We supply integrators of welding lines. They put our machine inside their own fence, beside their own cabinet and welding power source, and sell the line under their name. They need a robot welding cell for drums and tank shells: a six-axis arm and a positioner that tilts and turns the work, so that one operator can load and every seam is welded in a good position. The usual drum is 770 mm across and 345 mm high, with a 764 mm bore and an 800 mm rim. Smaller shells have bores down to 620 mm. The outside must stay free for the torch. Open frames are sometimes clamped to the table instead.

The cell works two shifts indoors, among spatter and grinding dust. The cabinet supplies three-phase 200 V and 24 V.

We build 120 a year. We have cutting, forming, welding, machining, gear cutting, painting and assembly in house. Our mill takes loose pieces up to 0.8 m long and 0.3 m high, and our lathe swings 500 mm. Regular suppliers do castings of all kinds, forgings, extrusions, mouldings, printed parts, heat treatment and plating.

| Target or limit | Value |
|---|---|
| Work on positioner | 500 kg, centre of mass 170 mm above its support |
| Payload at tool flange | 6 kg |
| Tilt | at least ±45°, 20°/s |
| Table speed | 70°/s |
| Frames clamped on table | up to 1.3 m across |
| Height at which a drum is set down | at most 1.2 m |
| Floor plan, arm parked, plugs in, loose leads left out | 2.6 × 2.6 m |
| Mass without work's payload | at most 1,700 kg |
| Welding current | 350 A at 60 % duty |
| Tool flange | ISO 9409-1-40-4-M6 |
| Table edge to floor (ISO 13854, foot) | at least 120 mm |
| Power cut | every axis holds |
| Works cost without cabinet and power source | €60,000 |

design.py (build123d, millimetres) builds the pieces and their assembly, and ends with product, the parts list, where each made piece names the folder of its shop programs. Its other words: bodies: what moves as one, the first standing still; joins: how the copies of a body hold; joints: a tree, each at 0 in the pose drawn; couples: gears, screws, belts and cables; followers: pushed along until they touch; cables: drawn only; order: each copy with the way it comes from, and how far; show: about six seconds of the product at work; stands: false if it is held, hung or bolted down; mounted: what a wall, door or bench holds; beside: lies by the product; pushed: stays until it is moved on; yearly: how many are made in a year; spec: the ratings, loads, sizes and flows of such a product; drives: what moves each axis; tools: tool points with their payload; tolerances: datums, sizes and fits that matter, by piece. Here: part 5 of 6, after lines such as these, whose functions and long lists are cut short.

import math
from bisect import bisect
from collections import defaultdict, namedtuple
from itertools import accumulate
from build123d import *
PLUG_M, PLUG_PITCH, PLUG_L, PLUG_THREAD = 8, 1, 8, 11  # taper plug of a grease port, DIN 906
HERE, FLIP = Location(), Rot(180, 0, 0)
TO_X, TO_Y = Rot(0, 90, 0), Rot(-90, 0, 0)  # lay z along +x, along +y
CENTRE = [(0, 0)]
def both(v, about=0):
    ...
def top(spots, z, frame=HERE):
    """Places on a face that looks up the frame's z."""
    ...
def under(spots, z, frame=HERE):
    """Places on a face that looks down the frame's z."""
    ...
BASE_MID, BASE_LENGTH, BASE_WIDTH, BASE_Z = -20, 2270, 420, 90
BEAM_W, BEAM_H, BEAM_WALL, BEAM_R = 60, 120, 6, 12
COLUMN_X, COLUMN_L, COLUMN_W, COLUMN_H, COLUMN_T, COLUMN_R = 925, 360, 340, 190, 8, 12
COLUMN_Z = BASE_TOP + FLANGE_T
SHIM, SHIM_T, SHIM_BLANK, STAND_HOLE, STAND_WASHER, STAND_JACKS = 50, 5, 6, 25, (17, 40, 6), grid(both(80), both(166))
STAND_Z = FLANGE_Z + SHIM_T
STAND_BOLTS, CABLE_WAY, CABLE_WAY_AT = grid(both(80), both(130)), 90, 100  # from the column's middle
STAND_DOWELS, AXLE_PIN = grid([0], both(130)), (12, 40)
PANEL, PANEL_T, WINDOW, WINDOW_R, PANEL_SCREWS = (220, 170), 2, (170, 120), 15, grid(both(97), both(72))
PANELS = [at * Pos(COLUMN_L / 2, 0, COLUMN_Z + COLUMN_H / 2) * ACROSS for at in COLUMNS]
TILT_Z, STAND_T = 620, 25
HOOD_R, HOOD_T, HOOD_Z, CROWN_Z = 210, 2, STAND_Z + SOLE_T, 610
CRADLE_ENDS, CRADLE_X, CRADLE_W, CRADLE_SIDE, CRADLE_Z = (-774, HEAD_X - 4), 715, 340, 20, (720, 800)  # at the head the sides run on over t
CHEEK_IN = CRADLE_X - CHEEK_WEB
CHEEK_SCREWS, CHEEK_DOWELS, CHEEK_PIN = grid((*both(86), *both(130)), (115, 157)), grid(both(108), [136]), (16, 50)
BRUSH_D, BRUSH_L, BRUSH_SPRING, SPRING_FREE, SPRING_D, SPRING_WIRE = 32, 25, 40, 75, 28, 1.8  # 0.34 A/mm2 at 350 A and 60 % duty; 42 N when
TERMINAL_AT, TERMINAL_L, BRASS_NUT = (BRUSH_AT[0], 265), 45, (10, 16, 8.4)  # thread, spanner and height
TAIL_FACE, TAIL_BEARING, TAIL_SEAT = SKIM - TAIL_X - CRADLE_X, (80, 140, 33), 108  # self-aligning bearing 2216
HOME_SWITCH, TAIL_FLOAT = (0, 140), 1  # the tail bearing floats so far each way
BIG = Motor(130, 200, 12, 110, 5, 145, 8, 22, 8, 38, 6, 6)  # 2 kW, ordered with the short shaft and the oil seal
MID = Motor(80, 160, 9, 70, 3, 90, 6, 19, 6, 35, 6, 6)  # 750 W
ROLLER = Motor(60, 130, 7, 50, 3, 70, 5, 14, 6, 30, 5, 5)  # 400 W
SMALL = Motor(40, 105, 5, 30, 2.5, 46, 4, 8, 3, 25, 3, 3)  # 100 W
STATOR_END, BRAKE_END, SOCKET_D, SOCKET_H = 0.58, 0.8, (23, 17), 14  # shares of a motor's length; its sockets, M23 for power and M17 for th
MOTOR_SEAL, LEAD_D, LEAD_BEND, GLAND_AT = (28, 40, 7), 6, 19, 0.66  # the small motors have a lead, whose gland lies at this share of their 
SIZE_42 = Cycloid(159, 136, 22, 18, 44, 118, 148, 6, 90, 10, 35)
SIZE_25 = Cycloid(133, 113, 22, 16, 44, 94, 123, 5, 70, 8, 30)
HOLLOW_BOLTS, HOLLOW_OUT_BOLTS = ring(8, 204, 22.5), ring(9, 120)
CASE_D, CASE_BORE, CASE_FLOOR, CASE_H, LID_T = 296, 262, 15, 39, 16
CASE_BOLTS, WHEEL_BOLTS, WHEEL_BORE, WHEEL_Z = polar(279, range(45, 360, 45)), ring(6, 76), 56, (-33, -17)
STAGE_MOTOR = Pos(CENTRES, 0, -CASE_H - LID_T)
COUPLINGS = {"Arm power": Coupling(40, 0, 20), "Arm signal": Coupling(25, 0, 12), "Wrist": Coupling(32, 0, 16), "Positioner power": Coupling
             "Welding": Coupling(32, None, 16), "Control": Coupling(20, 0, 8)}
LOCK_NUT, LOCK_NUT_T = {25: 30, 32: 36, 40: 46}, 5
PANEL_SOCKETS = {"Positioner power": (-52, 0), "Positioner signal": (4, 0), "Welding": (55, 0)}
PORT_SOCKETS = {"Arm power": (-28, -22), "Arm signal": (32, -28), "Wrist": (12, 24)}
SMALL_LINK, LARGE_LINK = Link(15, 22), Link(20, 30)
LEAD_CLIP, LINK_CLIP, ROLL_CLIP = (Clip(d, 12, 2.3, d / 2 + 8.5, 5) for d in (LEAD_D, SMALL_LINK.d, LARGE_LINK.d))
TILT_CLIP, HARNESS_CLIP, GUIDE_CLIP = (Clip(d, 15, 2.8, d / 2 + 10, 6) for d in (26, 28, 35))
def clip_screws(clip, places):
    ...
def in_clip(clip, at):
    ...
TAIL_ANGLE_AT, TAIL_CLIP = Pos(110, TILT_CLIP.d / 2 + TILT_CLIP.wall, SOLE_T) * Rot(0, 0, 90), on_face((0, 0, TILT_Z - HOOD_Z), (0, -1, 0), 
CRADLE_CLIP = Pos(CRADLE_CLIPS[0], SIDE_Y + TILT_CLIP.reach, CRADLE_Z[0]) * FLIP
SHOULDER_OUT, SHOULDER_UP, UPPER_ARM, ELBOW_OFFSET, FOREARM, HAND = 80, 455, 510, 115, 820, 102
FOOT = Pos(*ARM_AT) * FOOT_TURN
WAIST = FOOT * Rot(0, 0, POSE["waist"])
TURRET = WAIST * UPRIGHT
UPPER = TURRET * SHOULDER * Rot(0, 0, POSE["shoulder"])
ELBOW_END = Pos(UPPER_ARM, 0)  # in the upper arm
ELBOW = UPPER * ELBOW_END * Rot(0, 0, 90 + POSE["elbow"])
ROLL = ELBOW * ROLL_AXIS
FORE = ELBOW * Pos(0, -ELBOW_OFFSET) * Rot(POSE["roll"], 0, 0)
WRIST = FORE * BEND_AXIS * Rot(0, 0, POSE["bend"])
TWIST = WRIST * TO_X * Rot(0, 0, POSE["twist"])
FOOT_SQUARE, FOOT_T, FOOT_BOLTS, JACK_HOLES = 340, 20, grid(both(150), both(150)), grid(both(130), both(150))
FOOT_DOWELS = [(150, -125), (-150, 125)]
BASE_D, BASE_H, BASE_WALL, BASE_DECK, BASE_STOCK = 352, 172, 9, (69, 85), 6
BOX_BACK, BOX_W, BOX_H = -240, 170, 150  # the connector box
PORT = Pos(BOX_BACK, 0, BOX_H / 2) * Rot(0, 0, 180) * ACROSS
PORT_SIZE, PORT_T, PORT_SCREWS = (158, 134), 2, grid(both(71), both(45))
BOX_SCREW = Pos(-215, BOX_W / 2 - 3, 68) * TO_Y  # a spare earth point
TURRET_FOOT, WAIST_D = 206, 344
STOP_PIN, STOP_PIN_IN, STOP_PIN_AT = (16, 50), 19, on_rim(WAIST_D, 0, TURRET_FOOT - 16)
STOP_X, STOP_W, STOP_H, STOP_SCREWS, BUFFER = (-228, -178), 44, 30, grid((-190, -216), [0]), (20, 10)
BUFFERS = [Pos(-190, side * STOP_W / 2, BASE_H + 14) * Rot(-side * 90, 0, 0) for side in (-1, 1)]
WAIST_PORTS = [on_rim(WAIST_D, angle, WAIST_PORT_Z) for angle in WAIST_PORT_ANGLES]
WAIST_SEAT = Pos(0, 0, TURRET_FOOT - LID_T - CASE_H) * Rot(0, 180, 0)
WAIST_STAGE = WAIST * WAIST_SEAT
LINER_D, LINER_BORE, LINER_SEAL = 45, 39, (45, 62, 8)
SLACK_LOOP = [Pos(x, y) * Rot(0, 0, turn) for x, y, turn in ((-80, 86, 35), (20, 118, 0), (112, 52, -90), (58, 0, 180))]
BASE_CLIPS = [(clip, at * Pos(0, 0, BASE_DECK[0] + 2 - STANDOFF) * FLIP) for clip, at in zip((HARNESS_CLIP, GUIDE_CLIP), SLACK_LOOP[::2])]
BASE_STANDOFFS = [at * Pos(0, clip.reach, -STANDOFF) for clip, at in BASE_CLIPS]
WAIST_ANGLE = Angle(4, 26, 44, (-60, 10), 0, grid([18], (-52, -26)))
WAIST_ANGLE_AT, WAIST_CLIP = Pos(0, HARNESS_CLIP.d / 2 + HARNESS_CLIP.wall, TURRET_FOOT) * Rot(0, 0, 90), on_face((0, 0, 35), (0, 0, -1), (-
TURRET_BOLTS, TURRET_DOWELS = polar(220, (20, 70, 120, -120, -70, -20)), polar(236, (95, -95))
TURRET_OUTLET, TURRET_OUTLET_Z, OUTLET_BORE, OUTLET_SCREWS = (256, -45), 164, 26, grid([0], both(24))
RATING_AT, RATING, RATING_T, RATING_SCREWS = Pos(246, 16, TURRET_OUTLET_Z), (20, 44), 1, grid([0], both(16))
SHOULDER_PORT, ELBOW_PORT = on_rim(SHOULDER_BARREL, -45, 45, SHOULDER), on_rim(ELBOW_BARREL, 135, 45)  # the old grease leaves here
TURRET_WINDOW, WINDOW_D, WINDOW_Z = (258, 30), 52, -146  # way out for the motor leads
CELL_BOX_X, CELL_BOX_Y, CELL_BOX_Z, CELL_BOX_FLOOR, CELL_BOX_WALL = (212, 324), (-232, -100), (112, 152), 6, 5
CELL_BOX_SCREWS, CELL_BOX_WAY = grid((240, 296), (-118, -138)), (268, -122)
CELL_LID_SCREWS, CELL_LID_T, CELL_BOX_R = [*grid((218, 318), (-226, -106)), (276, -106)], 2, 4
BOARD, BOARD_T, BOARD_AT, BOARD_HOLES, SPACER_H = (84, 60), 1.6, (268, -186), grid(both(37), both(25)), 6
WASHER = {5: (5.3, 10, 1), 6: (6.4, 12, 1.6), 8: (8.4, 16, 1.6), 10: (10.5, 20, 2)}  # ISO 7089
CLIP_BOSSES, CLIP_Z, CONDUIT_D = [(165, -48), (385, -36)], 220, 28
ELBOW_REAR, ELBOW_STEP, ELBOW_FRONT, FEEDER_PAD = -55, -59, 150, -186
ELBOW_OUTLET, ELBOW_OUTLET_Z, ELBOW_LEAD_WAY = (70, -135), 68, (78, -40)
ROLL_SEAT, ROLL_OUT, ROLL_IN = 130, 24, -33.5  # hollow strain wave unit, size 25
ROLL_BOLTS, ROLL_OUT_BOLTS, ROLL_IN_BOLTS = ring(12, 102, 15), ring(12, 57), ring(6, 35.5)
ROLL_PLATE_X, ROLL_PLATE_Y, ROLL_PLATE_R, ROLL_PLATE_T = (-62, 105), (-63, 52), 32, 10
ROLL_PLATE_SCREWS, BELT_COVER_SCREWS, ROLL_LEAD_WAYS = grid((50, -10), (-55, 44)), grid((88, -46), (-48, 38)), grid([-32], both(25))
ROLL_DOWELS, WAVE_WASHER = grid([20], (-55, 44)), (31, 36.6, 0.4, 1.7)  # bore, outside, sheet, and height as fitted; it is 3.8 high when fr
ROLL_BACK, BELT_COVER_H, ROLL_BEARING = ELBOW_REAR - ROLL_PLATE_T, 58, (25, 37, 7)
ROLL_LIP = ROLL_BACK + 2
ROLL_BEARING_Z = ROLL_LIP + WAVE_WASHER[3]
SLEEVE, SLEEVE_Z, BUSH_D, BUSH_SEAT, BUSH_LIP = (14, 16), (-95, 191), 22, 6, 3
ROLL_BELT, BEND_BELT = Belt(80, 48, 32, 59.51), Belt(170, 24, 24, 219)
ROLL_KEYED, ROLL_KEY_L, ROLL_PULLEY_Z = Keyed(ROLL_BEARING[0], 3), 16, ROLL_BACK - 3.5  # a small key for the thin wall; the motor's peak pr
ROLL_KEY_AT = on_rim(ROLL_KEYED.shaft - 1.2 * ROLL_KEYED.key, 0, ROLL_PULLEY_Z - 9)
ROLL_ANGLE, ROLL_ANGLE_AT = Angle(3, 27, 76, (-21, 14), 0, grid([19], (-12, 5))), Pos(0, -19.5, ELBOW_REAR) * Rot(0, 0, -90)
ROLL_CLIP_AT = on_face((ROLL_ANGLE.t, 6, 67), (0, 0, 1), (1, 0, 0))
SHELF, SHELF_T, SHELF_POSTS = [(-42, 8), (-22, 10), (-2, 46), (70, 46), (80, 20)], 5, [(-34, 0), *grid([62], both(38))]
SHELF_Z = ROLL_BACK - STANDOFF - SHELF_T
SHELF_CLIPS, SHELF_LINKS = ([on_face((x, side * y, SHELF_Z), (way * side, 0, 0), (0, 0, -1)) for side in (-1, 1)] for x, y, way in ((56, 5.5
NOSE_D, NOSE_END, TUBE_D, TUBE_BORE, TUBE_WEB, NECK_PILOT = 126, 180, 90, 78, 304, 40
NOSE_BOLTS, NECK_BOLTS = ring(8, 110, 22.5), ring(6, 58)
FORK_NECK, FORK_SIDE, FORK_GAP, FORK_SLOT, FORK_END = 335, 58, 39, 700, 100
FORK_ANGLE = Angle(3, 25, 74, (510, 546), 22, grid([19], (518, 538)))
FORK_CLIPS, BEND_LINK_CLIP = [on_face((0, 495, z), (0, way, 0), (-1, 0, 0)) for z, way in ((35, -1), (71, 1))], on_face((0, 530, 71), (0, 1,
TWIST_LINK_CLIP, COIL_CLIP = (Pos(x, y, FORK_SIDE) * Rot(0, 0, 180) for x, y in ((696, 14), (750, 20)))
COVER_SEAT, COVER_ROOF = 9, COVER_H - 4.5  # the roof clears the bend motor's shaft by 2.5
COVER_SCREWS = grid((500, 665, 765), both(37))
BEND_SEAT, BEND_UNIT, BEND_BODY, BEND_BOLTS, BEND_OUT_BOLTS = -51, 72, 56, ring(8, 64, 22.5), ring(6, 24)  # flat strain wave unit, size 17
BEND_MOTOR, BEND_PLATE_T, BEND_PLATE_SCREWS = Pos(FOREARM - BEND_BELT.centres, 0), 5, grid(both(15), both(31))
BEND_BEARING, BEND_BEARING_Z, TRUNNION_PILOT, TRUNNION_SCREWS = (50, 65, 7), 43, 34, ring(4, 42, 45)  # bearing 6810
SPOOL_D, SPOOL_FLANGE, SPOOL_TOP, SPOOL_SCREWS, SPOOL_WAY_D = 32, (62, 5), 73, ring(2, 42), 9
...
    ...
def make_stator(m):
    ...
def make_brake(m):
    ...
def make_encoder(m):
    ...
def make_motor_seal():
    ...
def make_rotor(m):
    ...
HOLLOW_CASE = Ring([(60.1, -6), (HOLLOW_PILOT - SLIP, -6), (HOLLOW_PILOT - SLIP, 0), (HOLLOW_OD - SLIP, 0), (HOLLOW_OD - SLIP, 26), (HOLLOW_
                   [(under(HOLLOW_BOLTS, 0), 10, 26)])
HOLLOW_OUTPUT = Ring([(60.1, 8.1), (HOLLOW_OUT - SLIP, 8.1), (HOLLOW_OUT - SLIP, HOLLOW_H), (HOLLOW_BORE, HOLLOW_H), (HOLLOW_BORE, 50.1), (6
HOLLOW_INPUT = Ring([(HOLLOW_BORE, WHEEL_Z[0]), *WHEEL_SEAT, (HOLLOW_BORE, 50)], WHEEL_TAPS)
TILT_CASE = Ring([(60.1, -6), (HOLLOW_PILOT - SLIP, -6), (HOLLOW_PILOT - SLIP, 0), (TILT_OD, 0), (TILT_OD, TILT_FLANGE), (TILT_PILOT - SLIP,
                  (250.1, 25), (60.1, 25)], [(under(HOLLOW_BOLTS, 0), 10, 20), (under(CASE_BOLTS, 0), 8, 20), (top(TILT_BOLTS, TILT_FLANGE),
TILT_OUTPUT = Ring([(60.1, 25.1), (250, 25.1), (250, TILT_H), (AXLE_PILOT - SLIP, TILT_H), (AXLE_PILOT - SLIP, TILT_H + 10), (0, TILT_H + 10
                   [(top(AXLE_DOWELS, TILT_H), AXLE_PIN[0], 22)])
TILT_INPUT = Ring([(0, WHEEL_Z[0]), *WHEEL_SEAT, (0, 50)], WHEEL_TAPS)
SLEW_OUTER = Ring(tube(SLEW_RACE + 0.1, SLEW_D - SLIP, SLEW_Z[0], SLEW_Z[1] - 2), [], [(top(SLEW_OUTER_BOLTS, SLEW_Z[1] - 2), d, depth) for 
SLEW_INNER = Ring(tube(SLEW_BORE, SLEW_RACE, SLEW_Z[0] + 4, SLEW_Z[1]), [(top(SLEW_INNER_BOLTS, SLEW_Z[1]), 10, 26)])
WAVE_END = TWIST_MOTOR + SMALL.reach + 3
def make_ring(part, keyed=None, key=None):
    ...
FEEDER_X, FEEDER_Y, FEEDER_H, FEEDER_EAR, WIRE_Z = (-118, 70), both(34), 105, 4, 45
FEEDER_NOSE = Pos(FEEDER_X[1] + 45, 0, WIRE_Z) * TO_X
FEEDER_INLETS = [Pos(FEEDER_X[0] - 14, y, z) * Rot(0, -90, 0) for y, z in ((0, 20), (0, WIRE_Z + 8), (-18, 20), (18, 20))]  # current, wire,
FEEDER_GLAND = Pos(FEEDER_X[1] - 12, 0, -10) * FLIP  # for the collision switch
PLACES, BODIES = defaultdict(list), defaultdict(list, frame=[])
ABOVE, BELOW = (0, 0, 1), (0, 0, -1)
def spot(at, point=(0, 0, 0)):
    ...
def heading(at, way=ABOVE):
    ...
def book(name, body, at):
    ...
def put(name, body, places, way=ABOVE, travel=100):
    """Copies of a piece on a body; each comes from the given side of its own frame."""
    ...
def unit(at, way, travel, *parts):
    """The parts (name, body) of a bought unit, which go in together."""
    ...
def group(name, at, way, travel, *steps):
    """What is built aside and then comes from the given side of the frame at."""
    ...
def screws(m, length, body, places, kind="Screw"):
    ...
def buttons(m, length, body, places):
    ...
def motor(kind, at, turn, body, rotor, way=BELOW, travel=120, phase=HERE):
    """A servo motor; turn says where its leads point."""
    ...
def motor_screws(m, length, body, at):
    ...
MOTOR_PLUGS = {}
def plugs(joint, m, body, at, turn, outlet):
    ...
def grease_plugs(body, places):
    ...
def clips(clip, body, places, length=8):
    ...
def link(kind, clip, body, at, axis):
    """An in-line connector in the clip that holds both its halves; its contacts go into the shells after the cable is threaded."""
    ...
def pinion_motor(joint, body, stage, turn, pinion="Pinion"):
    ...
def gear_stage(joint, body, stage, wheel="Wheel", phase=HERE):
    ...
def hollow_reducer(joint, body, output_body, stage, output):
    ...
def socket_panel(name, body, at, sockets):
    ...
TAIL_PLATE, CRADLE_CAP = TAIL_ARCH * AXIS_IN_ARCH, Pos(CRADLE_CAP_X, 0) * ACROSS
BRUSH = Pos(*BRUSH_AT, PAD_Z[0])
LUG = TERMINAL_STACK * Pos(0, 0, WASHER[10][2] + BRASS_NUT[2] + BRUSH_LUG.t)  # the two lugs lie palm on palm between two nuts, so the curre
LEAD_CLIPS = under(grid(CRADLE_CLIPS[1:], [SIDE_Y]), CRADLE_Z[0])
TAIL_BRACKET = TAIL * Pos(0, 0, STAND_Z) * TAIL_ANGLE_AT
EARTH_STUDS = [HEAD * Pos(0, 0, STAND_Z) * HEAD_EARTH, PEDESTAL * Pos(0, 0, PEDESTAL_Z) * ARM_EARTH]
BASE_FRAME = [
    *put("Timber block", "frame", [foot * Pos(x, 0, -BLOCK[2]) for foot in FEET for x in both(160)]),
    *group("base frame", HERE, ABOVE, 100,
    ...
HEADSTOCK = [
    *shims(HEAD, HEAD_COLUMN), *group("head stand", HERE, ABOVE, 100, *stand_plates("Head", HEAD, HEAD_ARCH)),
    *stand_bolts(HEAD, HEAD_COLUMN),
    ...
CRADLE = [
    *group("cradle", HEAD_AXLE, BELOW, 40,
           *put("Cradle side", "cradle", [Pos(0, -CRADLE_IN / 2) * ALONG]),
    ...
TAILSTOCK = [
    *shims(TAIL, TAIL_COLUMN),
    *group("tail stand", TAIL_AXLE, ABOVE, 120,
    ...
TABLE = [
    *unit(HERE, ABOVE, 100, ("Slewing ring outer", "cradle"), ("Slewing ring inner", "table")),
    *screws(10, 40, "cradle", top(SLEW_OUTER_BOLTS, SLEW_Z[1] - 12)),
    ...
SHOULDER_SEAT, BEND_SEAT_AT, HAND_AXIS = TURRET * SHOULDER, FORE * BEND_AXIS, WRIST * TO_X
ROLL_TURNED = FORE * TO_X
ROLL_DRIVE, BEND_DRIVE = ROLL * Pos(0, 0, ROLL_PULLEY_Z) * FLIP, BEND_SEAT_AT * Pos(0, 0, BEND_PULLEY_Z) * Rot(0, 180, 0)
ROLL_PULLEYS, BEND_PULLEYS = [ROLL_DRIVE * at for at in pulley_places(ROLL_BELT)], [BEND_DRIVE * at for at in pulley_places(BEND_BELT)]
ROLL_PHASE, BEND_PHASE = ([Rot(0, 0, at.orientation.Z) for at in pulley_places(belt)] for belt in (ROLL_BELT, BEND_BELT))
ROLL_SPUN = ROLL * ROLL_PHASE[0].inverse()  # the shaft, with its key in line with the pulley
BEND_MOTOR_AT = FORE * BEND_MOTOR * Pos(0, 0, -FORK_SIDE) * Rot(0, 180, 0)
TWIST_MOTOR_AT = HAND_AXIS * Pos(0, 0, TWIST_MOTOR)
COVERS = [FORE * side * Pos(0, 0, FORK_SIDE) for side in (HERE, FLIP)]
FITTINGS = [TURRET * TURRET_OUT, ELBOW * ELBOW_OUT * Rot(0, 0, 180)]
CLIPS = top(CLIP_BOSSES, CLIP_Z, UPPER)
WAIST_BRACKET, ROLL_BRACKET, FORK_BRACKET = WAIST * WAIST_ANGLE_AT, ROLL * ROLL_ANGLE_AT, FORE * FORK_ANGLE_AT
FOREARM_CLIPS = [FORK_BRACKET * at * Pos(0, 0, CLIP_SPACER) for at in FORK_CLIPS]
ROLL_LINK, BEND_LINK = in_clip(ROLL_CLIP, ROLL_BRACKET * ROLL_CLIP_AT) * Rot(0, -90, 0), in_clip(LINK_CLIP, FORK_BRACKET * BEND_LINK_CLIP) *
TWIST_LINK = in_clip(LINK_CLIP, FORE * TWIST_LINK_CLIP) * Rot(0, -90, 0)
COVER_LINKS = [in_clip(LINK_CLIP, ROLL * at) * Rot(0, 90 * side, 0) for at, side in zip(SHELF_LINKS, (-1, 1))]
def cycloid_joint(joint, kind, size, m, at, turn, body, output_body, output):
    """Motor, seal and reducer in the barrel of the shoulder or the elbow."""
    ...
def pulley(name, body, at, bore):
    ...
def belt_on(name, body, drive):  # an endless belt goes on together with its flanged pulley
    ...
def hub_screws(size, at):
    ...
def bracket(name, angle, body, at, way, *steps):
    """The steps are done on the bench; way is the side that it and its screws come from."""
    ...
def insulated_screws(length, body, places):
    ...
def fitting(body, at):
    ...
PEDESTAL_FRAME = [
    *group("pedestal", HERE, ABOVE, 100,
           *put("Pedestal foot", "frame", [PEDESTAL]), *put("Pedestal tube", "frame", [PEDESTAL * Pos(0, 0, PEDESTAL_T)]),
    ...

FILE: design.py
WAIST_JOINT = [
    *put("Dowel 10x30", "frame", top(FOOT_DOWELS, -15, FOOT)),
    *group("waist", HERE, ABOVE, 100,
           *put("Waist plate", "turret", [WAIST]), *put("Lip seal 45", "turret", under(CENTRE, TURRET_FOOT, WAIST), BELOW),
           *put("Dowel 10x30", "turret", top(TURRET_DOWELS, TURRET_FOOT - 14, WAIST)), *put("Stop pin", "turret", [WAIST * STOP_PIN_AT * Pos(0, 0, -STOP_PIN_IN)]),
           *grease_plugs("turret", [WAIST * at for at in WAIST_PORTS]),
           *bracket("Waist bracket", WAIST_ANGLE, "turret", WAIST_BRACKET, ABOVE, *clips(HARNESS_CLIP, "turret", [WAIST_BRACKET * WAIST_CLIP])),
           *group("waist motor", WAIST, ABOVE, 100, *pinion_motor("waist", "turret", WAIST_STAGE, 0)), *motor_screws(BIG, 20, "turret", WAIST_STAGE * STAGE_MOTOR),
           *put("Turret", "turret", [TURRET], (1, 0, 0), 260), *screws(10, 30, "turret", under(TURRET_BOLTS, TURRET_FOOT - LID_T, WAIST)),
           *group("waist drive", WAIST, BELOW, 100, *hollow_reducer("waist", "turret", "frame", WAIST_STAGE, FOOT * WAIST_SEAT), *gear_stage("waist", "turret", WAIST_STAGE)),
           *screws(8, 50, "turret", top(CASE_BOLTS, 0, WAIST_STAGE)),
           *put("Arm base", "frame", [FOOT], BELOW, 150), *screws(10, 35, "frame", under(HOLLOW_OUT_BOLTS, LINER_Z, FOOT * Rot(0, 0, 180))),
           *put("Waist liner", "frame", [FOOT], BELOW, 220),
           *put("Standoff M6", "frame", [FOOT * at for at in BASE_STANDOFFS]), *(step for clip, at in BASE_CLIPS for step in clips(clip, "frame", [FOOT * at]))),
    *screws(16, 40, "frame", top(FOOT_BOLTS, FOOT_T, FOOT)),
    *put("Waist stop", "frame", [FOOT], travel=40), *screws(10, 40, "frame", top(STOP_SCREWS, BASE_H + STOP_H - 11, FOOT)), *put("Buffer", "frame", [FOOT * at for at in BUFFERS], travel=30),
    *socket_panel("Connector plate", "frame", FOOT * PORT, PORT_SOCKETS), *buttons(5, 10, "frame", top(PORT_SCREWS, PORT_T, FOOT * PORT)),
    *put("Washer M6", "frame", [FOOT * BOX_SCREW], travel=30), *screws(6, 12, "frame", [FOOT * BOX_SCREW * Pos(0, 0, WASHER[6][2])]),
    *plugs("waist", BIG, "turret", WAIST_STAGE * STAGE_MOTOR, 0, -90),
    *put("Battery box", "turret", [TURRET]), *screws(5, 16, "turret", top(CELL_BOX_SCREWS, CELL_BOX_Z[0] + CELL_BOX_FLOOR, TURRET)),
    *put("Grommet 14", "turret", top([CELL_BOX_WAY], CELL_BOX_Z[0] + CELL_BOX_FLOOR, TURRET)), *put("Grommet 52", "turret", under([TURRET_WINDOW], WINDOW_Z, TURRET)),
    *put("Board spacer", "turret", top(BOARD_HOLES, 0, TURRET * BOARD_SEAT)), *put("Battery board", "turret", [TURRET * BOARD_SEAT * Pos(0, 0, SPACER_H)]),
    *screws(3, 12, "turret", top(BOARD_HOLES, SPACER_H + BOARD_T, TURRET * BOARD_SEAT)),
    *put("Battery lid", "turret", [TURRET * Pos(0, 0, CELL_BOX_Z[1])]), *buttons(4, 8, "turret", top(CELL_LID_SCREWS, CELL_BOX_Z[1] + CELL_LID_T, TURRET)),
    *put("Rating plate", "turret", [TURRET * RATING_AT]), *buttons(4, 8, "turret", top(RATING_SCREWS, RATING_T, TURRET * RATING_AT)),
    *fitting("turret", FITTINGS[0]),
]
SHOULDER_JOINT = [
    *cycloid_joint("shoulder", "Main", SIZE_42, BIG, SHOULDER_SEAT, -90, "turret", "upper arm", UPPER),
    *plugs("shoulder", BIG, "turret", SHOULDER_SEAT, -90, -90),
    *put("Upper arm", "upper arm", [UPPER]), *hub_screws(SIZE_42, UPPER),
    *grease_plugs("upper arm", [UPPER * at for at in GREASE_FILLERS]), *grease_plugs("turret", [TURRET * SHOULDER_PORT]),
    *put("P-clip", "upper arm", CLIPS), *screws(6, 12, "upper arm", [at * Pos(0, 0, CLIP_T) for at in CLIPS]),
]
ELBOW_JOINT = [
    *group("elbow", ELBOW, BELOW, 150,
           *put("Elbow housing", "elbow", [ELBOW]), *grease_plugs("elbow", [ELBOW * ELBOW_PORT]), *put("Dowel 5x16", "elbow", top(ROLL_DOWELS, ELBOW_REAR - 8, ROLL), BELOW, 30),
           *cycloid_joint("elbow", "Elbow", SIZE_25, MID, ELBOW, 0, "elbow", "upper arm", UPPER * ELBOW_END),
           *plugs("elbow", MID, "elbow", ELBOW, 0, 90), *fitting("elbow", FITTINGS[1]), *put("Grommet 20", "elbow", [ELBOW * ELBOW_LEAD_HOLE]),
           *group("roll reducer", ROLL, ABOVE, 260,
                  {"put": [book("Roll reducer case", "elbow", ROLL), book("Roll reducer output", "forearm", ROLL_TURNED), book("Roll reducer input", "roll input", ROLL_SPUN)]},
                  *put("Roll shaft", "roll input", [ROLL_SPUN], BELOW), *screws(3, 12, "roll input", under(ROLL_IN_BOLTS, ROLL_FLANGE_Z - 6, ROLL_SPUN)),
                  *unit(ROLL * Pos(0, 0, ROLL_BEARING_Z), BELOW, 50, ("Roll bearing outer", "elbow"), ("Roll bearing inner", "roll input"))),
           *screws(4, 16, "elbow", top(ROLL_BOLTS, ROLL_SEAT + 9, ROLL)),
           *group("roll motor", ROLL, BELOW, 160,
                  *put("Roll plate", "elbow", [ROLL]), *put("Wave washer", "elbow", [ROLL * Pos(0, 0, ROLL_LIP)], travel=40),
                  *put("Grommet 14", "elbow", under(ROLL_LEAD_WAYS, ROLL_BACK, ROLL), travel=30),
                  *bracket("Roll bracket", ROLL_ANGLE, "elbow", ROLL_BRACKET, ABOVE), *link("Roll", ROLL_CLIP, "elbow", ROLL_BRACKET * ROLL_CLIP_AT, ROLL_LINK),
                  *motor("Roll", ROLL * ROLL_MOTOR, 90, "elbow", "roll rotor", phase=ROLL_PHASE[1]), *screws(5, 16, "elbow", top(motor_bolts(ROLLER), ROLL_PLATE_T, ROLL * ROLL_MOTOR))),
           *screws(5, 12, "elbow", under(ROLL_PLATE_SCREWS, ROLL_BACK + 5.5, ROLL)),
           *put("Roll key", "roll input", [ROLL_SPUN * ROLL_KEY_AT], travel=15),
           *pulley("Roll pulley", "roll input", ROLL_PULLEYS[0], ROLL_KEYED.shaft), *pulley("Roll motor pulley", "roll rotor", ROLL_PULLEYS[1], ROLLER.shaft), *belt_on("Roll belt", "elbow", ROLL_DRIVE)),
    *hub_screws(SIZE_25, UPPER * ELBOW_END),
    *group("roll flange", ROLL, ABOVE, 300, *put("Roll flange", "forearm", [ROLL_TURNED]), *put("Cable sleeve", "forearm", [ROLL_TURNED], BELOW)),
    *screws(4, 20, "forearm", top(ROLL_OUT_BOLTS, NOSE_END - 13, ROLL_TURNED)),
    *put("Sleeve bush", "forearm", under(CENTRE, SLEEVE_Z[0], ROLL_TURNED) + top(CENTRE, SLEEVE_Z[1], ROLL_TURNED), travel=30),
    *put("Standoff M5", "elbow", under(SHELF_POSTS, ROLL_BACK, ROLL), travel=40),
    *group("cable shelf", ROLL, BELOW, 40, *put("Cable shelf", "elbow", [ROLL]), *clips(LEAD_CLIP, "elbow", [ROLL * at for at in SHELF_CLIPS]),
           *(step for at, axis in zip(SHELF_LINKS, COVER_LINKS) for step in link("Lead", LINK_CLIP, "elbow", ROLL * at, axis))),
    *screws(5, 12, "elbow", under(SHELF_POSTS, SHELF_Z, ROLL)),
    *put("Belt cover", "elbow", [ROLL], BELOW), *screws(4, 16, "elbow", under(BELT_COVER_SCREWS, ROLL_BACK - 8, ROLL)),
]
WRIST_JOINTS = [
    *group("forearm", ROLL, ABOVE, 60,
           *put("Fork", "forearm", [FORE]), *put("Forearm tube", "forearm", [ROLL_TURNED], BELOW), *screws(6, 45, "forearm", under(NECK_BOLTS, TUBE_WEB, ROLL_TURNED)),
           {"put": [book("Wrist body", "wrist", WRIST)], "from": heading(FORE, (1, 0, 0)), "travel": 130},
           {"put": [book("Bend reducer case", "forearm", BEND_SEAT_AT), book("Bend reducer output", "wrist", WRIST),
                    book("Bend reducer input", "bend input", BEND_SEAT_AT * Rot(0, 180, 0) * BEND_PHASE[0] * FLIP)], "from": heading(FORE, BELOW), "travel": 60},
           *screws(3, 16, "forearm", under(BEND_BOLTS, BEND_SEAT - 6, BEND_SEAT_AT)), *screws(4, 16, "wrist", top(BEND_OUT_BOLTS, WRIST_SPOT, WRIST)),
           *unit(BEND_SEAT_AT * Pos(0, 0, BEND_BEARING_Z), ABOVE, 40, ("Bend bearing outer", "forearm"), ("Bend bearing inner", "wrist")),
           *put("Trunnion", "wrist", [WRIST]), *screws(3, 25, "wrist", top(TRUNNION_SCREWS, TRUNNION_TOP, WRIST)),
           *bracket("Fork bracket", FORK_ANGLE, "forearm", FORK_BRACKET, BELOW, *put("Clip spacer", "forearm", [FORK_BRACKET * at for at in clip_screws(LEAD_CLIP, FORK_CLIPS)], travel=30),
                    *clips(LEAD_CLIP, "forearm", FOREARM_CLIPS, 12), *link("Lead", LINK_CLIP, "forearm", FORK_BRACKET * BEND_LINK_CLIP, BEND_LINK)),
           *group("bend motor", FORE, BELOW, 130,
                  *motor("Wrist", BEND_MOTOR_AT, 0, "forearm", "bend rotor", phase=BEND_PHASE[1]), *pulley("Bend pulley", "bend rotor", BEND_PULLEYS[1], SMALL.shaft),
                  *put("Bend plate", "forearm", [BEND_MOTOR_AT]), *motor_screws(SMALL, 10, "forearm", BEND_MOTOR_AT)),
           *screws(4, 10, "forearm", top(BEND_PLATE_SCREWS, BEND_PLATE_T, BEND_MOTOR_AT)),
           *pulley("Bend pulley", "bend input", BEND_PULLEYS[0], SMALL.shaft), *belt_on("Bend belt", "forearm", BEND_DRIVE),
           *group("twist motor", HAND_AXIS, ABOVE, 130,
                  *put("Twist adapter", "wrist", [HAND_AXIS]), *put("Lip seal 22", "wrist", top(CENTRE, TWIST_SEAL_Z, HAND_AXIS), travel=30),
                  *motor("Wrist", TWIST_MOTOR_AT, 180, "wrist", "twist rotor"), *motor_screws(SMALL, 12, "wrist", TWIST_MOTOR_AT)),
           {"put": [book("Twist reducer case", "wrist", HAND_AXIS), book("Twist reducer output", "hand", TWIST), book("Twist reducer input", "twist rotor", HAND_AXIS)], "from": heading(HAND_AXIS), "travel": 60},
           *screws(3, 25, "wrist", top(TWIST_BOLTS, TWIST_SEAT + 8, HAND_AXIS)), *screws(3, 10, "twist rotor", top(CENTRE, WAVE_END, HAND_AXIS)),
           *put("Tool flange", "hand", [TWIST]), *put("Dowel 4x12", "hand", top(TWIST_DOWEL, TOOL_BACK - 6, TWIST), travel=30),
           *screws(3, 12, "hand", top(TWIST_OUT_BOLTS, HAND - TOOL_DEPTH - TOOL_SUNK, TWIST)),
           *put("Wrist cap", "wrist", [HAND_AXIS], BELOW), *screws(3, 10, "wrist", under(CAP_SCREWS, WRIST_REAR - 4, HAND_AXIS)),
           *group("cable spool", WRIST, ABOVE, 40, *put("Cable spool", "wrist", [WRIST]), *put("Brass insert", "wrist", clip_screws(LEAD_CLIP, [WRIST * SPOOL_CLIP]), travel=20)),
           *screws(3, 10, "wrist", top(SPOOL_SCREWS, TRUNNION_TOP + SPOOL_FLANGE[1] - 3, WRIST)),
           *link("Lead", LINK_CLIP, "forearm", FORE * TWIST_LINK_CLIP, TWIST_LINK), *clips(LEAD_CLIP, "forearm", [FORE * COIL_CLIP], 12), *clips(LEAD_CLIP, "wrist", [WRIST * SPOOL_CLIP]),
           *put("Wrist cover", "forearm", COVERS), *screws(4, 16, "forearm", [at for cover in COVERS for at in top(COVER_SCREWS, COVER_SEAT, cover)])),
    *({"put": [book("Screw M5x20", "forearm", at)], "path": [[75 * v for v in heading(at)], [250 * v for v in heading(ROLL_TURNED, (*hole, 0))]]}
      for hole, at in zip(NOSE_BOLTS, top(NOSE_BOLTS, NOSE_END + 10, ROLL_TURNED))),
]
HOLDER = TWIST * Pos(0, 0, HOLDER_Z)
# The leads' ends for the cabinet, the welder and the gas bottle lie on the floor
END_D = {f"{kind} plug": coupling.thread + 6 for kind, coupling in COUPLINGS.items()} | HOSE_ENDS
LEAD_ENDS = [(name, Pos(810 + 70 * k, 1960 - 60 * k, END_D[name] / 2) * Rot(0, 0, 45) * Rot(0, -90, 0))
             for k, name in enumerate([*(f"{kind} plug" for kind in PORT_SOCKETS), "Welding plug", *HOSE_ENDS, "Control plug"])]
LEAD_ENDS += [(f"{kind} plug", Pos(-1330 - 55 * k, 700, END_D[f"{kind} plug"] / 2) * Rot(90, 0, 0)) for k, kind in enumerate(PANEL_SOCKETS)]
EARTH_ENDS = [Pos(x, y) * Rot(0, 0, -110) for x, y in ((1310, 1530), (730, 2010))]  # for the cabinet's earth bar
BASE_PLUGS = {kind: at * Pos(*hole, PANEL_T) for at, sockets in ((FOOT * PORT, PORT_SOCKETS), (PANELS[1], PANEL_SOCKETS)) for kind, hole in sockets.items()}
WELDING_GEAR = [
    *put("Collision sensor", "hand", [TWIST], travel=30), *screws(6, 16, "hand", top(TOOL_BOLTS, HAND + 8, TWIST)),
    *group("torch insulator", TWIST, ABOVE, 20, *put("Torch insulator", "hand", [TWIST * Pos(0, 0, SENSOR_Z)]), *put("Dowel 4x12", "hand", top(SENSOR_DOWEL, SENSOR_Z - 6, TWIST), BELOW, 30)),
    *group("torch", TWIST, ABOVE, 20, *put("Torch holder", "hand", [HOLDER]), *put("Dowel 4x12", "hand", top(HOLDER_DOWEL, -6, HOLDER), BELOW, 30),
           *put("Dowel 5x16", "hand", [TORCH * TORCH_PIN * Pos(0, 0, -10)], travel=30), *put("Torch", "hand", [TORCH], (1, 0, 0)), *put("Torch clamp", "hand", [HOLDER], (1, 0, 0)),
           *screws(5, 40, "hand", [HOLDER * at * Pos(0, 0, CLAMP_BACK) for at in CLAMP_HOLES])),
    *insulated_screws(30, "hand", top(HOLDER_BOLTS, HOLDER_T - CUP_SUNK, HOLDER)),
    *group("feeder bracket", BRACKET, ABOVE, 100, *put("Feeder bracket", "elbow", [BRACKET]), *put("Clinch nut M5", "elbow", under(FEEDER_SCREWS, BRACKET_H - BRACKET_T, BRACKET))),
    *screws(6, 16, "elbow", top(BRACKET_SCREWS, BRACKET_T, BRACKET)),
    *put("Feeder insulator", "elbow", [BRACKET * Pos(0, 0, BRACKET_H)]), *put("Wire feeder", "elbow", [FEEDER]), *insulated_screws(20, "elbow", top(FEEDER_SCREWS, FEEDER_EAR, FEEDER)),
    *(step | ({"turn": {"at": spot(at), "axis": heading(at), "angle": 90}} if kind == "Welding" else {}) for kind, at in BASE_PLUGS.items() for step in put(f"{kind} plug", "frame", [at])),
    *({"put": [book(name, "frame", at)], "from": list(ABOVE), "travel": 60} for name, at in LEAD_ENDS),
    *put("Earth lug", "frame", EARTH_STUDS, travel=30), *screws(6, 12, "frame", [at * Pos(0, 0, EARTH_LUG.t) for at in EARTH_STUDS]), *put("Earth lug", "frame", EARTH_ENDS),
]
ORDER = BASE_FRAME + HEADSTOCK + CRADLE + TAILSTOCK + TABLE + PEDESTAL_FRAME + WAIST_JOINT + SHOULDER_JOINT + ELBOW_JOINT + WRIST_JOINTS + WELDING_GEAR


# ================================================================ cables
X, Y, Z, BACK = (1, 0, 0), (0, 1, 0), ABOVE, (-1, 0, 0)


def via(body, at, *stations):
    """Points of a cable's way, each with its direction, in the frame at."""
    return [[body, spot(at, point), heading(at, way)] for point, way in stations]


def leaves(body, at):
    return via(body, at, ((0, 0, 0), ABOVE))


def enters(body, at):
    return via(body, at, ((0, 0, 0), BELOW))


def cable(d, *parts, finish="black rubber"):
    return {"d": d, "finish": finish, "through": [station for part in parts for station in part]}


def plug_of(joint, k):
    return MOTOR_PLUGS[joint][k] * PLUG_MOUTH


def socket_back(sockets, k, y=0, x=0):
    return BASE_PLUGS[list(sockets)[k]] * Pos(x, y, SOCKET_BACK) * FLIP


def through_clip(body, clip, at, way=1, lane=(0, 0)):
    return via(body, in_clip(clip, at), *(((x, *lane), (way, 0, 0)) for x in both(way * clip.wide / 2)))


def up_the_waist(socket, pin, lane):
    """From a socket in the base through the first clip, round the loop and up through the liner to the turret's clip. The 0.56 m between these take the twist."""
    (x, y), (gripped, guided) = lane, (through_clip("frame", clip, FOOT * at, lane=(lane[1], -lane[0])) for clip, at in BASE_CLIPS)
    free = [via("frame", FOOT * at, ((0, -y, 26 + x), X)) for at in SLACK_LOOP[1::2]]
    return [*leaves("frame", socket_back(PORT_SOCKETS, socket, *pin)), *via("frame", FOOT * Pos(-160, 26, 38) * Rot(0, 0, 35), ((0, -y, x), (1, 0, -0.3))), *gripped, *free[0], *guided, *free[1],
            *via("frame", FOOT, ((x, y, LINER_Z + 5), Z)), *through_clip("turret", HARNESS_CLIP, WAIST_BRACKET * WAIST_CLIP, -1, (x, -y))]


def out_of_the_window(dx, dy):
    x, y = TURRET_WINDOW[0] + dx, TURRET_WINDOW[1] + dy
    return via("turret", TURRET, ((x + 25, y - 22, -42), (0, 0.3, -1)), ((x + 2, y - 2, -112), (-0.15, 0.1, -1)), ((x, y, WINDOW_Z - 3), BELOW))


CLIP_MIDS = [Pos(*at, CLIP_Z) * Pos(*CLIP_LOOP) for at in CLIP_BOSSES]
HARNESS = [(3.7, -3.6), (-3.6, -2.7), (6.6, 3), (0, 3), (-6.6, 3)]  # the five cables in the conduit, side by side
HARNESS_LANES = [(0.2, 0.7), (-6, 3.9), (6.4, 7.9), (1, 10.5), (-4.9, 9.8)]  # and in the clips of the waist


def along_the_conduit(a=0, b=0):
    """From the turret's fitting in a belly that lets the shoulder swing, up the back of the upper arm, and in a loop that lets the elbow bend."""
    return [*via("turret", FITTINGS[0] * FITTING_MOUTH, ((b, a, 0), Z)), *via("upper arm", UPPER, ((10, a - 40, 312 - b), (1, 0.25, 0))),
            *(station for at in CLIP_MIDS for station in via("upper arm", UPPER * at, ((0, a, -b), X))),
            *via("elbow", ELBOW, ((a - 195, 18, 215 - b), (-1, -0.55, -0.3)), ((a - 262, -75, 168 - b), (0, -1, -0.5)), ((-165, a - 152, 112 - b), (1, -0.05, -0.25))),
            *via("elbow", FITTINGS[1] * FITTING_MOUTH, ((b, -a, 0), BELOW))]


def round_the_fitting(body, at, a, b, way):
    return via(body, at, *[((b, way * a, 0), (0, 0, way)), ((FITTING_BEND + 2, way * a, FITTING_T + FITTING_BEND - b), (way, 0, 0))][::way])


def to_the_elbow(k):
    """One cable of the harness, from the base to the inside of the elbow housing."""
    a, b = HARNESS[k]
    return [*up_the_waist(min(k, 2), (-6, a), HARNESS_LANES[k]), *via("turret", TURRET, ((282 - b, a - 2, 42), (0, -0.1, 1)), ((266, a - 18, 92), (-0.3, -0.6, 1)),
                                                                         ((TURRET_OUTLET[0] + b, TURRET_OUTLET[1] + a, TURRET_OUTLET_Z - 22), Z)),
            *round_the_fitting("turret", FITTINGS[0], a, b, 1), *along_the_conduit(a, b), *round_the_fitting("elbow", FITTINGS[1], a, b, -1)]


def into_link(body, at, size=SMALL_LINK):
    return via(body, at, ((0, 0, -size.length), Z))


def out_of_link(body, at, size=SMALL_LINK):
    return via(body, at, ((0, 0, size.length), Z))


def to_the_belt_cover(k):
    """The twist motor's cable is 0, the bend motor's 1."""
    return [*to_the_elbow(2 + k), *via("elbow", ROLL, ((-36, 20 * k - 22, 35), (0.1, 0.5 * k, -1)), *(((*ROLL_LEAD_WAYS[k], z), BELOW) for z in (ELBOW_REAR + 20, ROLL_BACK - 8))), *into_link("elbow", COVER_LINKS[k])]


def round_a_bend(body, at, angles):
    """Along the tightest bend of a small motor's cable, anticlockwise about the frame's z."""
    return [station for a in angles for station in via(body, at * Rot(0, 0, a), ((LEAD_BEND, 0, 0), Y))]


def through_the_forearm(k):
    """Round on the shelf to its clip, and along the sleeve to the clip in the fork. The 0.6 m between these take the twist."""
    side = 2 * k - 1
    y = 3.25 * side
    return [*out_of_link("elbow", COVER_LINKS[k]), *round_a_bend("elbow", ROLL * Pos(62, 24.25 * side, -103) * Rot(180 * k - 8 * side, 0, 0), range(-90, 91, 36)),
            *through_clip("elbow", LEAD_CLIP, ROLL * SHELF_CLIPS[k], side)[1:], *round_a_bend("elbow", ROLL * Pos(LEAD_BEND, y, SLEEVE_Z[0] - 2) * TO_Y, (36, 72, 108, 144, 180)),
            *via("forearm", ROLL_TURNED, ((0, y, FORK_NECK + 45), Z)), *through_clip("forearm", LEAD_CLIP, FOREARM_CLIPS[k], side)]


def round_the_spool():
    """From the clip on the fork in a turn and a third to the clip on the spool. Like a clock spring it winds down to a radius of 21 as the wrist bends right back."""
    coil = [(90, 32, 63.5), (0, 33, 65), (-90, 33, 68), (-180, 33, 70.5), (-270, 32, 73), (-325, 29, 76.5)]
    return [*through_clip("forearm", LEAD_CLIP, FORE * COIL_CLIP, -1),
            *(station for a, r, z in coil for station in via("forearm" if a > -200 else "wrist", BEND_SEAT_AT * Rot(0, 0, a), ((r, 0, z), (-0.2 * (r < 30), -1, 0.05)))),
            *through_clip("wrist", LEAD_CLIP, WRIST * SPOOL_CLIP, -1), *via("wrist", WRIST, *((point, tuple(-v for v in way)) for point, way in SPOOL_WAY[::-1]))]


def to_the_elbow_motor(k):
    s = 7.2 * k - 3.1
    return [*to_the_elbow(k), *via("elbow", ELBOW, ((85 + s, -102, 30), (0.2, 1, -0.6)), ((85 + s, -81, -6), (0, 0.25, -1)), ((ELBOW_LEAD_WAY[0] + s, -56, ELBOW_LEAD_WAY[1]), Y),
                                   ((ELBOW_LEAD_WAY[0] + s, 30 + 8 * k, -42), Y), ((72, 66 + 14 * k, -76 - 17 * k), BELOW)), *enters("elbow", plug_of("elbow", k))]


TAIL_WAY, HEAD_WAY = BASE_MID - COLUMN_X - CABLE_WAY_AT, BASE_MID + COLUMN_X + CABLE_WAY_AT
TILT_LANES = [(-8, 0), (-3.3, -8.7), (5, 0)]  # power, encoder and welding return, side by side in their clips

def to_the_tilt_motor(k):
    y, z = 20 - 16 * k, BASE_Z + BEAM_H / 2
    return [*leaves("frame", socket_back(PANEL_SOCKETS, k, -7)),
            *via("frame", HERE, ((TAIL_WAY, y, COLUMN_Z + 5), BELOW), ((TAIL_WAY + 90, y, z), X), ((HEAD_WAY - 90, y, z), X), ((HEAD_WAY, y - 20, COLUMN_Z), Z), ((HEAD_WAY, y - 20, HOOD_Z), Z),
                 ((spot(plug_of("tilt", k))[0], y - 20, 650), Z)), *enters("frame", plug_of("tilt", k))]


def through_the_tail(k, lane, pin=6):
    """Up the tail column, through the clip and along the hollow shaft. The 0.6 m from this clip to the cradle's take the twist."""
    y, z = lane[0], TILT_Z + lane[1]
    return [*leaves("frame", socket_back(PANEL_SOCKETS, k, pin)), *via("frame", HERE, ((TAIL_WAY, 24 - 24 * k, STAND_Z - 10), Z), ((TAIL_WAY, 24 - 24 * k, HOOD_Z + 30), Z)),
            *through_clip("frame", TILT_CLIP, TAIL_BRACKET * TAIL_CLIP, -1, lane[::-1]), *via("cradle", HERE, ((10 - CHEEK_IN, y, z), X))]


def under_the_cradle(lane, guides=()):
    """Up the cheek and through the clips on the far side."""
    y, z = lane
    return [*via("cradle", HERE, ((62 - CHEEK_IN, y + 8, TILT_Z + 48), (0.25, 0.1, 1)), ((130 - CHEEK_IN, y + 50, CRADLE_Z[0] - 16 + z), (1, 0.8, 0))),
            *through_clip("cradle", TILT_CLIP, CRADLE_CLIP, lane=(-y, -z)), *(station for at in guides for station in via("cradle", at * Pos(*CLIP_LOOP), ((0, -y, -z), X)))]


def to_the_floor(k, x, y, z):
    end = LEAD_ENDS[k][1] * Pos(0, 0, PLUG_END)
    return [*via("frame", HERE, ((x, y, z), (0.1, 0.1, -1))), *via("frame", end, ((0, 0, 130), BELOW)), *enters("frame", end)]


def beside_the_arm(inlet, side=0):
    """From the feeder in a loop behind the elbow, and down the upper arm."""
    s = 11 * side
    return [*leaves("elbow", FEEDER * FEEDER_INLETS[inlet]), *via("elbow", ELBOW, ((-260, -180, 130 + s), (-0.7, 0.8, 0.6)), ((-335, -35, 205 + s), (0.1, 1, 0.4)), ((-185, 62, 252 + s), (1, 0.5, 0.1))),
            *(station for at in CLIP_MIDS[::-1] for station in via("upper arm", UPPER * at, ((0, 8 + s, 26 + 6 * abs(side)), BACK))), *via("frame", HERE, ((600 + s, 1150 - s, 1000), (0.15, 0.3, -1)))]


TORCH_LOOP = [((400, -338, -5), (1, -0.25, -0.05)), ((740, -340, -70), (1, 0.3, -0.2)), ((925, -150, -150), (0, 1, -0.2))]
CABLES = [
    # waist and shoulder motors: power with brake, 4 x 1.5 + 2 x 0.5 mm2, and encoder
    *(cable(10 - 3 * k, up_the_waist(k, (4, 5.5), lane), out_of_the_window(4 - 10 * k, -5.5),
            via("turret", TURRET, ((262, -25 + 9 * k, -196 - 9 * k), (0.1, -1, 0)), ((320 + 30 * k, -165 - 9 * k, -140), (0.4, -0.6, 1))), enters("turret", plug_of("waist", k)))
      for k, lane in enumerate([(-8.2, -3.8), (-2.6, -10.2)])),
    *(cable(10 - 3 * k, up_the_waist(k, (4, -5.5), lane), out_of_the_window(4 - 10 * k, 5.5), via("turret", TURRET, ((305, 22 + 6 * k, -188 - 18 * k), (1, -0.25, 0))), enters("turret", plug_of("shoulder", k)))
      for k, lane in enumerate([(8.7, -2.2), (4.4, -9.5)])),
    # the corrugated conduit round the harness, drawn smooth at its root diameter
    cable(CONDUIT_D - 2, along_the_conduit()),
    # the battery, and its jumper to the socket of the three small motors
    cable(4, up_the_waist(1, (-6, 4), (10.3, 4.7)), via("turret", TURRET, ((290, 12, 45), (0, 0, 1)), ((280, -30, 91), (-0.2, -1, 0)), ((CELL_BOX_WAY[0], CELL_BOX_WAY[1] + 20, 91), (0, -1, 0)), ((*CELL_BOX_WAY, 109), Z),
                                                    ((*CELL_BOX_WAY, 121), Z), ((CELL_BOX_WAY[0], CELL_BOX_WAY[1] - 16, 136), (0, -1, 0)), ((CELL_BOX_WAY[0], BOARD_AT[1] + 26, 130), (0, -1, -0.1)))),
    cable(4, leaves("frame", socket_back(PORT_SOCKETS, 1, 9)), via("frame", FOOT, ((BOX_BACK + 40, -26, 79), (0, 0.25, 1))), enters("frame", socket_back(PORT_SOCKETS, 2, 3, 8))),
    # elbow motor: power with brake, 4 x 0.75 + 2 x 0.25 mm2, and encoder
    *(cable(8 - 2 * k, to_the_elbow_motor(k)) for k in range(2)),
    # roll, bend and twist motors, from connector to connector
    cable(LEAD_D, to_the_elbow(4), via("elbow", ROLL, ((-2, -34.5, 60), (1, -0.1, -1))), into_link("elbow", ROLL_LINK, LARGE_LINK)),
    cable(LEAD_D, out_of_link("elbow", ROLL_LINK, LARGE_LINK), via("elbow", ROLL, ((32, -37, -42), X), ((ROLL_BELT.centres, -35, -15), Z)), enters("elbow", ROLL * ROLL_MOTOR * Rot(0, 0, 90) * motor_lead(ROLLER))),
    cable(LEAD_D, to_the_belt_cover(1)), cable(LEAD_D, through_the_forearm(1), into_link("forearm", BEND_LINK)),
    cable(LEAD_D, out_of_link("forearm", BEND_LINK), enters("forearm", BEND_MOTOR_AT * motor_lead(SMALL))),
    cable(LEAD_D, to_the_belt_cover(0)),
    cable(LEAD_D, through_the_forearm(0), via("forearm", FORE, ((600, 4, 67), X)), into_link("forearm", TWIST_LINK)),
    cable(LEAD_D, out_of_link("forearm", TWIST_LINK), round_the_spool(), enters("wrist", TWIST_MOTOR_AT * Rot(0, 0, 180) * motor_lead(SMALL))),
    # positioner: tilt and table motors, welding return, home switch
    *(cable(10 - 3 * k, to_the_tilt_motor(k)) for k in range(2)),
    *(cable(10 - 3 * k, through_the_tail(k, lane), under_the_cradle(lane, LEAD_CLIPS), via("cradle", HERE, ((175, 110, 655 - 25 * k), (0.8, -0.7, -0.45))), enters("cradle", plug_of("table", k)))
      for k, lane in enumerate(TILT_LANES[:2])),
    cable(16, through_the_tail(2, TILT_LANES[2], 0), under_the_cradle(TILT_LANES[2]), enters("cradle", LUG * lug_mouth(CABLE_LUG))),
    # the brush's sleeved lead, 35 mm2, whose loop follows the wear
    cable(8, via("cradle", BRUSH, ((0, 0, HOLDER_FLOOR + BRUSH_SPRING), BELOW), ((0, 0, SPIGOT_THREAD[0]), BELOW), ((42, -4, -58), X), ((86, 27, -40), (0, 1, 0.6))),
          enters("cradle", LUG * Rot(0, 180, 0) * lug_mouth(BRUSH_LUG))),
    cable(5, leaves("frame", socket_back(PANEL_SOCKETS, 1, 0, 7)), via("frame", HERE, ((TAIL_WAY - 22, -8, STAND_Z - 20), Z), ((TAIL_WAY - 10, -8, 640), (0.2, 0, 1))),
          enters("frame", TAIL_PLATE * Pos(*HOME_SWITCH, SWITCH_Z[1]))),
    # torch cable, and the collision switch's lead, which is tied along it; the ties are left off
    cable(30, leaves("elbow", FEEDER * FEEDER_NOSE), via("elbow", ELBOW, *TORCH_LOOP), via("hand", TORCH, ((0, 0, TORCH_BACK), Z))),
    cable(4, leaves("elbow", FEEDER * FEEDER_GLAND), via("elbow", ELBOW, ((125, -198, 0), X), ((230, -215, 5), (1, -0.5, 0)), *(((x, y + 13, z + 13), way) for (x, y, z), way in TORCH_LOOP[1:])),
          via("hand", TORCH, ((-24, 0, TORCH_BACK - 25), (-0.2, 0, 1)), ((-70, 0, HAND + 10 - HOLDER_Z), BACK)), enters("hand", TWIST * SENSOR_GLAND)),
    # welding current, wire, gas hose and the feeder's control lead. They are tied to the conduit at its clips; the ties are left off
    cable(16, beside_the_arm(0), to_the_floor(3, 690, 1330, 400)),
    cable(8, leaves("elbow", FEEDER * FEEDER_INLETS[1]), via("elbow", ELBOW, ((-345, -195, 100), (-0.7, 0.8, 0.4)), ((-418, 38, 180), (0.1, 1, 0.3)), ((-220, 228, 245), (1, 0.5, 0.15))),
          via("upper arm", UPPER * CLIP_MIDS[0], ((0, -8, 21), BACK)), via("frame", HERE, ((612, 1162, 1000), (0.15, 0.3, -1))), to_the_floor(4, 708, 1330, 400)),
    *(cable(8, beside_the_arm(2 + k, side), to_the_floor(5 + k, 718 + 10 * k, 1330, 400)) for k, side in enumerate(both(1))),
    # from the arm's base and the tail column to the cabinet and the welder; all leads on the floor are 6 m long and are drawn short
    *(cable(COUPLINGS[kind].lead, leaves("frame", BASE_PLUGS[kind] * Pos(0, 0, PLUG_END)), to_the_floor(k, x, y, 380)) for k, (kind, (x, y)) in enumerate(zip(PORT_SOCKETS, [(480, 1660), (420, 1680), (430, 1740)]))),
    *(cable(COUPLINGS[kind].lead, leaves("frame", BASE_PLUGS[kind] * Pos(0, 0, PLUG_END)), to_the_floor(7 + k, -1330 - 55 * k, 130 - 40 * k, 170)) for k, kind in enumerate(PANEL_SOCKETS)),
    # protective earth of positioner and arm, 16 mm2
    *(cable(8, leaves("frame", stud * lug_mouth(EARTH_LUG)), via("frame", HERE, ((x, y, 90), (0, 0.15, -1)), ((x, y + 110, 5), Y)), enters("frame", end * lug_mouth(EARTH_LUG)), finish="#6b7a1e plastic")
      for stud, end, (x, y) in zip(EARTH_STUDS, EARTH_ENDS, [(865, 235), (190, 1400)])),
]


def copies(name, piece):
    return [at * piece for at in PLACES[name]]


if __name__ == "__main__":
    assembly = Compound(children=[
        *copies("Timber block", make_timber_block()),  # Timber block
        *copies("Base beam", make_base_beam()),  # Base beam
        *copies("Base rib", make_base_rib()),  # Base rib
        *copies("Base end", make_base_end()),  # Base end
        *copies("Gusset", make_gusset()),  # Gusset
        *copies("Foot", make_foot()),  # Foot
        *copies("Foot flange", make_foot_flange()),  # Foot flange
        *copies("Column half", make_column_half()),  # Column half
        *copies("Column front", make_column_front()),  # Column front
        *copies("Top flange", make_top_flange()),  # Top flange
        *copies("Deck", make_deck()),  # Deck
        *copies("Stand shim", make_stand_shim()),  # Stand shim
        *copies("Head base", make_head_base()),  # Head base
        *copies("Head upright", make_head_upright()),  # Head upright
        *copies("Brace", make_brace()),  # Brace
        *copies("Stand washer", make_sleeve(*STAND_WASHER)),  # Stand washer
        *copies("Dowel 12x40", make_dowel(*AXLE_PIN)),  # Dowel 12x40
        *copies("Tilt stop", make_tilt_stop()),  # Tilt stop
        *copies("Tilt reducer case", make_ring(TILT_CASE)),  # Tilt reducer case
        *copies("Tilt reducer output", make_ring(TILT_OUTPUT)),  # Tilt reducer output
        *copies("Tilt reducer input", make_ring(TILT_INPUT)),  # Tilt reducer input
        *copies("Gear case", make_gear_case()),  # Gear case
        *copies("Wheel", make_wheel()),  # Wheel
        *copies("Tilt wheel", make_tilt_wheel()),  # Tilt wheel
        *copies("Main motor stator", make_stator(BIG)),  # Main motor stator
        *copies("Main motor brake", make_brake(BIG)),  # Main motor brake
        *copies("Main motor encoder", make_encoder(BIG)),  # Main motor encoder
        *copies("Main motor seal", make_motor_seal()),  # Main motor seal
        *copies("Main motor rotor", make_rotor(BIG)),  # Main motor rotor
        *copies("Pinion", make_pinion()),  # Pinion
        *copies("Tilt pinion", make_tilt_pinion()),  # Tilt pinion
        *copies("O-ring 110", make_o_ring(BIG)),  # O-ring 110
        *copies("Motor plate", make_motor_plate()),  # Motor plate
        *copies("Grease plug", make_set_screw(PLUG_M, PLUG_L)),  # Grease plug
        *copies("Motor plug", make_motor_plug(SOCKET_D[0])),  # Motor plug
        *copies("Encoder plug", make_motor_plug(SOCKET_D[1])),  # Encoder plug
        *copies("Cradle pad", make_cradle_pad()),  # Cradle pad
        *copies("Cradle side", make_cradle_side()),  # Cradle side
        *copies("Cradle end", make_cradle_end()),  # Cradle end
        *copies("Cradle rib", make_cradle_rib()),  # Cradle rib
        *copies("Cradle cheek", make_cradle_cheek()),  # Cradle cheek
        *copies("Cradle cap", make_cradle_cap()),  # Cradle cap
        *copies("Home cam", make_home_cam()),  # Home cam
        *copies("Cradle long skin", make_cradle_long_skin()),  # Cradle long skin
        *copies("Cradle skin", make_cradle_skin()),  # Cradle skin
        *copies("Cradle floor", make_cradle_floor()),  # Cradle floor
        *copies("Cheek bed", make_cheek_bed()),  # Cheek bed
        *copies("Pad bed", make_pad_bed()),  # Pad bed
        *copies("Dowel 16x50", make_dowel(*CHEEK_PIN)),  # Dowel 16x50
        *copies("Hollow reducer case", make_ring(HOLLOW_CASE)),  # Hollow reducer case
        *copies("Hollow reducer output", make_ring(HOLLOW_OUTPUT)),  # Hollow reducer output
        *copies("Hollow reducer input", make_ring(HOLLOW_INPUT)),  # Hollow reducer input
        *copies("Motor guard", make_motor_guard()),  # Motor guard
        *copies("P-clip", make_p_clip()),  # P-clip
        *copies("Tail base", make_tail_base()),  # Tail base
        *copies("Tail upright", make_tail_upright()),  # Tail upright
        *copies("Tail housing", make_tail_housing()),  # Tail housing
        *copies("Tail bearing outer", make_outer_ring(*TAIL_BEARING)),  # Tail bearing outer
        *copies("Tail bearing inner", make_inner_ring(*TAIL_BEARING)),  # Tail bearing inner
        *copies("Tail cap", make_tail_cap()),  # Tail cap
        *copies("Tail shaft", make_tail_shaft()),  # Tail shaft
        *copies("Shaft nut", make_shaft_nut()),  # Shaft nut
        *copies("Home switch", make_home_switch()),  # Home switch
        *copies("Switch nut", make_nut(12, 18, 6)),  # Switch nut
        *copies("Tail bracket", make_tail_bracket()),  # Tail bracket
        *copies("Head hood", make_head_hood()),  # Head hood
        *copies("Hood end", make_hood_end()),  # Hood end
        *copies("Tail hood", make_tail_hood()),  # Tail hood
        *copies("Access panel", make_access_panel()),  # Access panel
        *copies("Socket panel", make_socket_panel()),  # Socket panel
        *copies("Positioner power socket", make_panel_socket("Positioner power")),  # Positioner power socket
        *copies("Positioner signal socket", make_panel_socket("Positioner signal")),  # Positioner signal socket
        *copies("Welding socket", make_welding_socket()),  # Welding socket
        *copies("Lock nut M25", make_nut(25, LOCK_NUT[25], LOCK_NUT_T)),  # Lock nut M25
        *copies("Lock nut M32", make_nut(32, LOCK_NUT[32], LOCK_NUT_T)),  # Lock nut M32
        *copies("Lock nut M40", make_nut(40, LOCK_NUT[40], LOCK_NUT_T)),  # Lock nut M40
        *copies("Slewing ring outer", make_ring(SLEW_OUTER)),  # Slewing ring outer
        *copies("Slewing ring inner", make_ring(SLEW_INNER)),  # Slewing ring inner
        *copies("Table flange", make_table_flange()),  # Table flange
        *copies("Flex plate", make_flex_plate()),  # Flex plate
        *copies("Centring plug", make_centring_plug()),  # Centring plug
        *copies("Insulator", make_insulator()),  # Insulator
        *copies("Disc", make_disc()),  # Disc
        *copies("Earth ring", make_earth_ring()),  # Earth ring
        *copies("Washer M6", make_sleeve(*WASHER[6])),  # Washer M6
        *copies("Collar", make_collar()),  # Collar
        *copies("Thrust washer", make_thrust_washer()),  # Thrust washer
        *copies("Brush plate", make_brush_plate()),  # Brush plate
        *copies("Brush holder", make_brush_holder()),  # Brush holder
        *copies("Terminal", make_terminal()),  # Terminal
        *copies("Brass washer", make_sleeve(*WASHER[10])),  # Brass washer
        *copies("Brass nut", make_nut(*BRASS_NUT)),  # Brass nut
        *copies("Brush spring", make_brush_spring()),  # Brush spring
        *copies("Earth brush", make_sleeve(0, BRUSH_D, BRUSH_L)),  # Earth brush
        *copies("Brush lug", make_lug(BRUSH_LUG)),  # Brush lug
        *copies("Washer M8", make_sleeve(*WASHER[8])),  # Washer M8
        *copies("Cable lug", make_lug(CABLE_LUG)),  # Cable lug
        *copies("Chuck hub", make_chuck_hub()),  # Chuck hub
        *copies("Chuck case", make_chuck_case()),  # Chuck case
        *copies("Chuck pinion", make_chuck_pinion()),  # Chuck pinion
        *copies("Scroll", make_scroll()),  # Scroll
        *copies("Chuck body", make_chuck_body()),  # Chuck body
        *copies("Jaw cover", make_jaw_cover()),  # Jaw cover
        *copies("Jaw", make_jaw()),  # Jaw
        *copies("Second jaw", make_second_jaw()),  # Second jaw
        *copies("Third jaw", make_third_jaw()),  # Third jaw
        *copies("Gib", make_gib()),  # Gib
        *copies("Top jaw", make_top_jaw()),  # Top jaw
        *copies("Eye bolt", make_eye_bolt()),  # Eye bolt
        *copies("Drum", make_drum()),  # Drum
        *copies("Chuck key", make_chuck_key()),  # Chuck key
        *copies("Pedestal foot", make_pedestal_foot()),  # Pedestal foot
        *copies("Pedestal tube", make_pedestal_tube()),  # Pedestal tube
        *copies("Pedestal rib", make_pedestal_rib()),  # Pedestal rib
        *copies("Pedestal flange", make_pedestal_flange()),  # Pedestal flange
        *copies("Pedestal bed", make_pedestal_bed()),  # Pedestal bed
        *copies("Pedestal top", make_pedestal_top()),  # Pedestal top
        *copies("Waist plate", make_waist_plate()),  # Waist plate
        *copies("Lip seal 45", make_lip_seal(*LINER_SEAL)),  # Lip seal 45
        *copies("Dowel 10x30", make_dowel(10, 30)),  # Dowel 10x30
        *copies("Stop pin", make_dowel(*STOP_PIN)),  # Stop pin
        *copies("Waist bracket", make_waist_bracket()),  # Waist bracket
        *copies("Turret", make_turret()),  # Turret
